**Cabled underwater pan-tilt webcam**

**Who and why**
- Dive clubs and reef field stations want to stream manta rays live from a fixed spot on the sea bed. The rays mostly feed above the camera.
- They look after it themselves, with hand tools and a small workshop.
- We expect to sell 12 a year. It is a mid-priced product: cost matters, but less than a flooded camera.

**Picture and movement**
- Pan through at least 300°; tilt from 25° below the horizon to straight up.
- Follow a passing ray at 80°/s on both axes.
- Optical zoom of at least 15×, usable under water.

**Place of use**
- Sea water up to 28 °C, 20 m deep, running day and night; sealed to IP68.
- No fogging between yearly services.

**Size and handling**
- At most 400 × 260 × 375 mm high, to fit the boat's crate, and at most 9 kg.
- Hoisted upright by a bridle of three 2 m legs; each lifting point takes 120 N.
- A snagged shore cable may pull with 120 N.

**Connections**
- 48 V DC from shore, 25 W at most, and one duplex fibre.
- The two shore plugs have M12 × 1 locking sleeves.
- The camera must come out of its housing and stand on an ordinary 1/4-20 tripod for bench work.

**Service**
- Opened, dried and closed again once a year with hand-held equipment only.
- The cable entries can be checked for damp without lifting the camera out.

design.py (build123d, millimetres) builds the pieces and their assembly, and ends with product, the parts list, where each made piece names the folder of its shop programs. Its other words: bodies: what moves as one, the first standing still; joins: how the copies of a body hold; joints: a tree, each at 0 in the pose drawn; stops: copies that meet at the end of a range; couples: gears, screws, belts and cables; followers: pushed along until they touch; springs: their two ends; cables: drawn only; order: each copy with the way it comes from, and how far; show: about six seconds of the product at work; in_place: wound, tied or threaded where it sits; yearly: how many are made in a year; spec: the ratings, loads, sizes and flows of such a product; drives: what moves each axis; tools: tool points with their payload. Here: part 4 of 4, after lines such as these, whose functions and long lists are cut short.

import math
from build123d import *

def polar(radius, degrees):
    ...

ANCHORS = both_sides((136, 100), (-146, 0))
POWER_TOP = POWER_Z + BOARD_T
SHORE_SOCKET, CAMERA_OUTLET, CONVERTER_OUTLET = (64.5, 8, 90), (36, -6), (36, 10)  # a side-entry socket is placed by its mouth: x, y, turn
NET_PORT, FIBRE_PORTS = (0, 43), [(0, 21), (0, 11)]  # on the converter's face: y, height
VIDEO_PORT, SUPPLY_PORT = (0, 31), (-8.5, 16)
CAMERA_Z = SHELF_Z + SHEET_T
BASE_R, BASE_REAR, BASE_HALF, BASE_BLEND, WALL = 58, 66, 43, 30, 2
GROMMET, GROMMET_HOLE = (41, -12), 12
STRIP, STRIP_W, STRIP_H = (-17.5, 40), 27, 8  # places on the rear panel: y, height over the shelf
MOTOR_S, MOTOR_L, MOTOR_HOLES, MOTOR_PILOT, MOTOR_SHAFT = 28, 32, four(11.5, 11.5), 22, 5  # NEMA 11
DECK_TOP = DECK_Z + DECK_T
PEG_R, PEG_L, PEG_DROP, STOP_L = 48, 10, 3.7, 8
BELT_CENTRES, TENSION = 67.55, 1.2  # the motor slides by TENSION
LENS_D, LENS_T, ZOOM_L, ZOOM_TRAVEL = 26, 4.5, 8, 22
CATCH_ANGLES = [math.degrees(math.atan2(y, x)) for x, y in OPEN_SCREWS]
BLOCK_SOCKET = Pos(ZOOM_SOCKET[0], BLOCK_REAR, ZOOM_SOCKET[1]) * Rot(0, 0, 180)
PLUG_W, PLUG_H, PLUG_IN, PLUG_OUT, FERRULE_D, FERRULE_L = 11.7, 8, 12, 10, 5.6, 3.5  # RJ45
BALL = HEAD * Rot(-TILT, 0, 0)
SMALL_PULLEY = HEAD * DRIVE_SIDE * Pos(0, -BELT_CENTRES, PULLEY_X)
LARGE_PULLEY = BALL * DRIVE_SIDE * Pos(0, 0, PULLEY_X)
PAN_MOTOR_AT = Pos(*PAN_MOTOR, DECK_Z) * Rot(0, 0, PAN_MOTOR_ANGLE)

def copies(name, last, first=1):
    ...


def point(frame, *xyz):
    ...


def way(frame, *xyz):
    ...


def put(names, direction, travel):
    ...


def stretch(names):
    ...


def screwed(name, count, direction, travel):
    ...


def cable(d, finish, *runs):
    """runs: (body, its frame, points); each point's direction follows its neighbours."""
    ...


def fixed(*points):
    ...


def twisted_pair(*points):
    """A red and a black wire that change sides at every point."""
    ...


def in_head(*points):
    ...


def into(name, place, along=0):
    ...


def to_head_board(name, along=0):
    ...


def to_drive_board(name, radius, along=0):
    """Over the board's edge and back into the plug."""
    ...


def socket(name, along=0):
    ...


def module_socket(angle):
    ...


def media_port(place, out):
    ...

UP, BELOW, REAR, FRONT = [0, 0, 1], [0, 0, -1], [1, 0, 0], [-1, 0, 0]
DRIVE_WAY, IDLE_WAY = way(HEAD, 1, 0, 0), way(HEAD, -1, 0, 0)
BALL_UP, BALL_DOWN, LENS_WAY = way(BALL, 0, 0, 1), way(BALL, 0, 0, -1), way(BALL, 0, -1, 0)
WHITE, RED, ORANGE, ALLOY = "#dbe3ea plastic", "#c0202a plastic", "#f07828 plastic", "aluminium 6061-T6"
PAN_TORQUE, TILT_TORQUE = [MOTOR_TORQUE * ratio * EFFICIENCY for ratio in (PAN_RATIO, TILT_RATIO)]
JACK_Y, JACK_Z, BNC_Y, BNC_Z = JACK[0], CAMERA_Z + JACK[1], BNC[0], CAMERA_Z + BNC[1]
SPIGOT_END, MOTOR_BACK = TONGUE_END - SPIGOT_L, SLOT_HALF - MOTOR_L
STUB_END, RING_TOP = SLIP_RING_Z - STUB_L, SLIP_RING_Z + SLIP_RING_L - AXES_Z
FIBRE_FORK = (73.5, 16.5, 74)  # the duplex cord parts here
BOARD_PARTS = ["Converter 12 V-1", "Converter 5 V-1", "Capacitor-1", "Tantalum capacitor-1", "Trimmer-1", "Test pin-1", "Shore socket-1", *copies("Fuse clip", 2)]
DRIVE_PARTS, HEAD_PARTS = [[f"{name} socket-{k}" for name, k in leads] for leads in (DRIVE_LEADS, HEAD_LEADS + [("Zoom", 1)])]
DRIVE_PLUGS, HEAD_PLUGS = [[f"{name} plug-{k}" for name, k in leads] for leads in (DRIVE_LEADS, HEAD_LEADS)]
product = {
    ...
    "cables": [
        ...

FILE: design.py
        cable(2, ORANGE, fixed(FIBRE_FORK, (81, 24.5, 71.5), (80, 34, 72.5), *[media_port(FIBRE_PORTS[1], out) for out in (31, 30)])),
        # network lead, video pair, 5 V pair and 12 V pair
        cable(4.5, "#7c8088 plastic", fixed(
            (BASE_REAR + PLUG_OUT, JACK_Y, JACK_Z), (79, 22.5, 150.5), (82, 24, 142), (80.5, 29, 126), (74, 35.5, 112), (65, 38.5, 107), media_port(NET_PORT, 18), media_port(NET_PORT, PLUG_OUT))),
        *twisted_pair((BASE_REAR + 8, BNC_Y, BNC_Z), (79.5, BNC_Y, 146.5), (82, -11, 137.5), (76, -10, 128), (68, -9, 121), (60, -4, 118), (52, 6, 116), (50, 18, 107), (51, 30, 98), (45, 37, 95),
                      media_port(VIDEO_PORT, -PLUG_IN)),
        *twisted_pair((*CONVERTER_OUTLET, POWER_TOP + 7), (39.5, 9, 95), (50, 5.5, 99.5), (60.5, 8, 98), (63, 17, 94), (57, 26, 87), (50, 29.5, 81), media_port(SUPPLY_PORT, 3),
                      media_port(SUPPLY_PORT, -PLUG_IN)),
        *twisted_pair((*CAMERA_OUTLET, POWER_TOP + 7), (37, -8, 99.5), (39, -11, 116), (*GROMMET, CAMERA_Z), (43, -11, 147), (37.5, -16, 156), (30.5, -22, 154.5), socket("supply")),
        # pan motor and pan sensor
        *[cable(1.4, colour, fixed(point(PAN_MOTOR_AT, s, MOTOR_S / 2, -26), (-38 - s, 12 + s, 143), (-37 - s, 2, 152), (-30 - s, -20, 156), (-18 - s, -37, 153.5), *to_drive_board("Motor", 4.4, -s)))
          for colour, s in (("black plastic", -1), ("blue plastic", 1))],
        cable(1.4, "grey plastic", fixed((PEG_R + 4.5, 0, DECK_TOP + 1), (55, 0, 170), (57.5, -0.5, 167.5), (58, -2, 164), (55, -5.5, 161), (46, -14, 160.5), (33, -28, 159), (23, -38, 153.5), *to_drive_board("Sensor", 4.3))),
        # the network module's link, jack, video socket and terminal strip
        cable(1.8, "grey plastic", fixed(socket("link"), (17, -17, 155), (22, -10, 160), (25, 1, 155), module_socket(270))),
        cable(1.2, "grey plastic", fixed((BASE_REAR - 18, JACK_Y, JACK_Z), (43.5, 21, 150.5), module_socket(0))),
        cable(1.8, "black plastic", fixed((BASE_REAR - 13, BNC_Y, BNC_Z), (50, -7, 151), (44, 5.5, 149.5), module_socket(-18))),
        cable(1.2, "grey plastic", fixed((BASE_REAR - 8, STRIP[0], CAMERA_Z + STRIP[1]), (55.5, -16, 169), (51.5, -12.5, 164.5), (42, 1.5, 158), (29, 27.5, 151.5), module_socket(90))),
        # from the slip ring's stub to the drive board
        cable(2, "grey plastic", fixed((0, 1.1, STUB_END), (0.3, 1, 142.5), (6.5, -1, 137.5), (19, -2, 138.5), (29, -3, 148), (29, -12, 159), (17, -27, 161), (1, -38, 158), *to_drive_board("Tilt link", 6.2))),
        cable(1.8, "black plastic", fixed((0, -1.1, STUB_END), (0.3, -1.2, 142.5), (6.5, -3.5, 138), (18, -4.5, 139.5), (26, -6, 148), (26, -14, 156), (19, -27, 157), (12, -37, 155.5), *to_drive_board("Camera link", 5.6))),
        # from the slip ring's capsule, and from the tilt motor, to the head board
        cable(2, "grey plastic", in_head((-2, 1.3, RING_TOP), (-3, 1.3, -88), (-7, 1.5, -82.3), (-15, 2, -73.5), (-24, 2.5, -67), (-31, 3, -65), (-37.5, 7.5, -62)), to_head_board("Tilt link")),
        cable(1.8, "black plastic", in_head((-2, -1.3, RING_TOP), (-3, -1.3, -88), (-7, -1.3, -82.3), (-15, -1, -73.5), (-24, -0.5, -67), (-31, -0.5, -65), (-38, -1.5, -61.5)), to_head_board("Camera link")),
        *[cable(1.4, colour, in_head((MOTOR_BACK, -6 + s, -BELT_CENTRES), (-10, -5.5 + s, -67), (-23, -3.5, -64 + s), (-31, -3.5, -63.8 + s), (-37.5, -8.5 + s / 2, -61.5 + s / 2)), to_head_board("Motor", -s))
          for colour, s in (("black plastic", -1), ("blue plastic", 1))],
        # zoom lead
        cable(1.6, "black plastic", ("ball", Location(), into("Zoom", BALL * BLOCK_SOCKET)[::-1]),
              ("ball", BALL, [(-10.5, 40, 10.5), (-16, 41, 12.5), (-20.5, 36, 14.5), (-21.5, 26, 16.5), (-20.5, 10, 18), (-19.2, 2, 14), (-19, 0, 7.5), (-19.1, 0, 3.5), (-20.6, 0, 0.2), (-24, 0, -1.3), (-30, 0, -1)]),
              in_head((-36, 2, 0.5), (-40.5, 8, 6), (-41, 7, 14), (-41, -2, 17.5), (-40.5, -9.5, 10)), to_head_board("Zoom")),
    ],
    "order": [
        put("Upper plate-1", UP, 10),
        put(["Cylinder-1", "Port block-1"], UP, 20),
        put("Spacer plate-1", BELOW, 20),
        put("Lower plate-1", BELOW, 20),
        *screwed("Plate", 6, BELOW, 50),
        put(copies("Eye tag", 2), UP, 20),
        put(copies("Eye nut", 2), UP, 20),
        put(copies("Eye bolt", 2), UP, 40),
        {"group": "valve", "steps": [put(["Air valve-1", "Valve collar-1", "Valve core-1", "Valve cap seal-1", "Valve cap-1"], REAR, 10), put("Valve ring-1", FRONT, 25)]},
        put("@valve", REAR, 70),
        # The pigtails go ahead of their connectors, straight through the passages into the well; there they get their plugs' housings.
        *[step for name, first in (("Fibre", 1), ("Power", 3)) for step in (
            {"group": f"{name} entry", "steps": [put(f"{name} connector-1", REAR, 10), put(f"Connector ring-{first + 1}", FRONT, 15), put(f"Connector ring-{first}", FRONT, 15)]},
            put(f"@{name} entry", REAR, 30))],
        put(copies("Passage bush", 2), FRONT, 15),
        put("Clamp plate-1", REAR, 60),
        *screwed("Clamp", 3, REAR, 40),
        put("Fibre cap-1", REAR, 20),
        put(["Blanking plug-1", "Locking sleeve-1"], REAR, 25),
        put("Box roof-1", UP, 20),
        {"group": "box end", "steps": [put("End plate-1", UP, 10), put(copies("Leg", 2), BELOW, 50), put(copies("Foot", 2), BELOW, 15), put(copies("Foot screw", 2), BELOW, 25)]},
        put("@box end", REAR, 20),
        *screwed("Box", 3, REAR, 85),
        {"group": "ball", "steps": [
            put("Cradle-1", UP, 10),
            put("Drive trunnion-1", DRIVE_WAY, 15),  # the cradle's walls are backed by a block for pressing
            put(["Idle trunnion-1", "Tilt stop-1"], IDLE_WAY, 20),
            put(["Zoom block-1", "Front lens-1", "Zoom group-1"], BALL_UP, 50),  # the zoom lead already lies in the trunnion and the rebate
            put("Zoom plug-1", way(BALL, 0, 1, 0), 10),
            put("Lead bush-1", IDLE_WAY, 15),
            put(copies("Block screw", 4), BALL_DOWN, 20),
            put("Lens bezel-1", LENS_WAY, 20),
            put("Close-up lens-1", LENS_WAY, 20),
            put("Window-1", LENS_WAY, 20),
            put("Ball shell-2", BALL_DOWN, 50),
            put("Ball shell-1", BALL_UP, 50),
            put(copies("Ball screw", 4), DRIVE_WAY, 30),
            put(copies("Ball screw", 8, 5), IDLE_WAY, 30)]},
        {"group": "drive arm", "steps": [
            put("Drive arm-1", UP, 10),
            put(["Tilt bearing outer-1", "Tilt bearing inner-1"], IDLE_WAY, 15),
            put(["Tilt motor-1", "Tilt motor shaft-1"], IDLE_WAY, 30),
            put(copies("Tilt motor screw", 4), DRIVE_WAY, 20)]},
        {"group": "idle arm", "steps": [
            put("Idle arm-1", UP, 10),
            put(["Tilt bearing outer-2", "Tilt bearing inner-2"], DRIVE_WAY, 15),
            put("Arm grommet-1", IDLE_WAY, 15)]},
        {"group": "head board", "steps": [put("Head board-1", UP, 10), put(HEAD_PARTS, IDLE_WAY, 10), put("Tilt sensor-1", DRIVE_WAY, 10)]},
        {"group": "drive board", "steps": [put("Drive board-1", UP, 10), put(DRIVE_PARTS, UP, 10)]},
        {"group": "belt drive", "steps": [put(["Tilt pulley-1", "Motor pulley-1"], DRIVE_WAY, 25), {"put": ["Belt-1"], "in_place": "wound"}]},  # the endless belt is laid round both pulleys off their shafts
        {"group": "turntable", "steps": [
            put("Turntable-1", UP, 10),
            put("Home peg-1", BELOW, 15),
            put(copies("Arm dowel", 2), DRIVE_WAY, 15),
            put(copies("Arm dowel", 4, 3), IDLE_WAY, 15),
            put("Pan wheel-1", BELOW, 15),
            put(copies("Wheel screw", 4), BELOW, 20),
            put(copies("Wheel spring", 2), BELOW, 10),
            put("Sprung wheel-1", BELOW, 10),
            put("Spindle-1", BELOW, 15),
            put(copies("Spindle screw", 4), UP, 20)]},
        {"group": "pan unit", "steps": [
            put("Bearing housing-1", UP, 10),
            put(["Pan bearing outer-1", "Pan bearing inner-1"], UP, 25),
            put("Bearing spacer-1", UP, 20),
            put("Inner spacer-1", UP, 20),
            put(["Pan bearing outer-2", "Pan bearing inner-2"], UP, 15),
            put("Deck-1", UP, 15),
            put(copies("Housing screw", 3), UP, 20),
            put(["Pan motor-1", "Pan motor shaft-1"], BELOW, 30),
            put(copies("Pan motor screw", 4), UP, 20),
            put(["Pan pinion-1", "Pan stop-1", "Pan sensor-1"], UP, 15),
            put("Pan sensor screw-1", UP, 15),
            put(copies("Deck post", 3), BELOW, 20),
            put(copies("Deck screw", 3), UP, 20),
            # The ram bears on the floor of the bare turntable, and a tube of the thrust ring's size on the lower bearing's inner ring.
            put("@turntable", UP, 40),  # with the wheel's loose half in mesh and the pinion held, it is turned by one tooth to wind the springs, then pressed home
            put("Thrust ring-1", BELOW, 25),
            stretch("Spindle clip-1"),
            put(["Slip ring-1", "Slip ring stub-1"], UP, 50),  # its lower plugs go ahead of it through the spindle
            put("Slip ring stay-1", BELOW, 25),
            put("Stay screw-1", BELOW, 30),
            put("@drive arm", DRIVE_WAY, 45),
            put(copies("Arm screw", 2), DRIVE_WAY, 20),
            put("Motor cover-1", IDLE_WAY, 60),
            put(copies("Motor cover screw", 2), UP, 40),
            put("@ball", IDLE_WAY, 80),
            put("@idle arm", IDLE_WAY, 25),
            put(copies("Arm screw", 4, 3), IDLE_WAY, 20),
            put(copies("Head board spacer", 2), IDLE_WAY, 15),
            put("@head board", IDLE_WAY, 15),
            put(copies("Head board screw", 2), IDLE_WAY, 20),
            put(HEAD_PLUGS, BELOW, 8),
            put("Zoom plug-2", UP, 8),
            put("@belt drive", DRIVE_WAY, 25),
            *[put(f"{name} pulley screw-{k}", way(frame, *toward), 15) for name, frame in (("Motor", SMALL_PULLEY), ("Tilt", LARGE_PULLEY)) for k, toward in ((1, (0, 1, 0)), (2, (1, 0, 0)))],
            put("Cheek-1", DRIVE_WAY, 60),
            put("Cheek-2", IDLE_WAY, 60),
            put(copies("Cheek screw", 2), DRIVE_WAY, 30),
            put(copies("Cheek screw", 4, 3), IDLE_WAY, 30)]},
        {"group": "camera", "steps": [
            put("Chassis-1", UP, 10),
            put("Tripod bush-1", UP, 15),
            put(copies("Standoff", 4) + copies("Module standoff", 4), BELOW, 15),
            put("Clinch nut-1", REAR, 10),
            put("Grommet-1", UP, 15),
            put("@drive board", UP, 20),
            put("Network module-1", UP, 20),
            put(copies("Board screw", 4) + copies("Module screw", 4), UP, 20),
            put(["Network jack-1", "Terminal strip-1", "Video socket-1"], REAR, 30),
            put("Video socket nut-1", FRONT, 15),
            put("@pan unit", UP, 70),
            put(copies("Post screw", 3), BELOW, 20),
            put(DRIVE_PLUGS, [0, -1, 0], 15),
            put("Base shell-1", UP, 190),
            put(copies("Shell screw", 2), BELOW, 20),
            put("Front screw-1", FRONT, 20)]},
        {"group": "camera on shelf", "steps": [put("Shelf-1", UP, 10), put("@camera", UP, 20), put("Tripod washer-1", BELOW, 15), put("Tripod screw-1", BELOW, 30)]},
        {"group": "power board", "steps": [put("Power board-1", UP, 10), put(BOARD_PARTS, UP, 20), put("Fuse-1", UP, 15), put(copies("Sink screw", 2), [0, -1, 0], 20)]},
        {"group": "stack", "steps": [
            put("Floor plate-1", UP, 10),
            put(copies("Upright", 2), UP, 20),
            put(copies("Floor washer", 3), UP, 70),
            put("Media converter-1", UP, 70),
            put(copies("Converter screw", 2), BELOW, 30),
            put(copies("Board spacer", 6), UP, 70),
            put("@power board", UP, 60),
            put(copies("Power board screw", 6), UP, 70),
            put("@camera on shelf", UP, 30),
            *screwed("Shelf", 4, UP, 45),
            put("Desiccant keeper-1", UP, 280),
            put(copies("Keeper screw", 2), UP, 280),
            put(copies("Network plug", 2), REAR, 45),
            put(["Fibre plug-1", "Return fibre plug-1", "Shore plug-1"], REAR, 45)]},  # with the stack held over the cylinder's rim
        put("@stack", UP, 180),  # the pigtails' slack is coiled in the well as the stack goes down
        put(copies("Floor screw", 3), UP, 290),
        *[step for k in (1, 2) for step in (
            {"group": f"plug {k}", "steps": [put(f"Port plug-{k}", UP, 10), put(f"Plug ring-{2 * k - 1}", BELOW, 10), put(f"Plug ring-{2 * k}", UP, 10)]},
            put(f"@plug {k}", UP, 25))],
        put(copies("Port ring", 2), UP, 15),
        put("Port cover-1", UP, 20),
        *screwed("Cover", 3, UP, 40),
        put("Desiccant-1", UP, 280),  # fresh from its foil, just before the dome
        put("Dome ring-1", UP, 110),
        put("Dome-1", UP, 110),
        *[put(f"Dome catch-{k}", [*polar(1, a), 0], 30) for k, a in enumerate(CATCH_ANGLES, 1)],  # once the vacuum is drawn
        put(copies("Catch screw", 4), UP, 30),
    ],
    "show": [
        {"move": {"pan": 60, "tilt": -20}, "seconds": 0.8},
        {"move": {"pan": -70, "tilt": 35, "zoom": 8}, "seconds": 1.4},
        {"move": {"pan": -190, "tilt": 80, "zoom": ZOOM_TRAVEL}, "seconds": 1.3},
        {"move": {"pan": -90, "tilt": 20, "zoom": 12}, "seconds": 1.2},
        {"move": {"pan": 0, "tilt": 0, "zoom": 0}, "seconds": 1.1},
    ],
    "spec": {
        "grams": 8300,
        "size": [379, 232, 339],
        "volts": 48, "watts": 25, "ip": 68,
        "loads": [
            {"on": "Dome-1", "newtons": 7100, "way": BELOW},  # 20 m of water and the vacuum inside the ring; they also press on all other sides
            *[{"on": "Lower plate-1", "newtons": 120, "way": UP, "at": [x, y, 0]} for x, y in ANCHORS],  # hoisting by the bridle, with a jerk of 3 g
            *[{"on": c, "newtons": 120, "way": REAR} for c in copies("Eye bolt", 2)],  # a snag on a shore cable, through its grip
            *[{"on": c, "newtons": 244, "way": [0, side, 0]} for c, side in zip(copies("Eye bolt", 2), (-1, 1))],  # the jerked unit, wrongly hooked up by one eye
            *[{"on": f"{name} connector-1", "newtons": 120, "way": REAR} for name in ("Fibre", "Power")],  # the same snag on a locked plug, should the grip slip
            {"joint": "pan", "newton_metres": PAN_TORQUE},
            {"joint": "tilt", "newton_metres": TILT_TORQUE},
        ],
        "mates": [["Tripod bush-1", "1/4-20"], ["Fibre connector-1", "M12x1"], ["Power connector-1", "M12x1"]],
    },
}
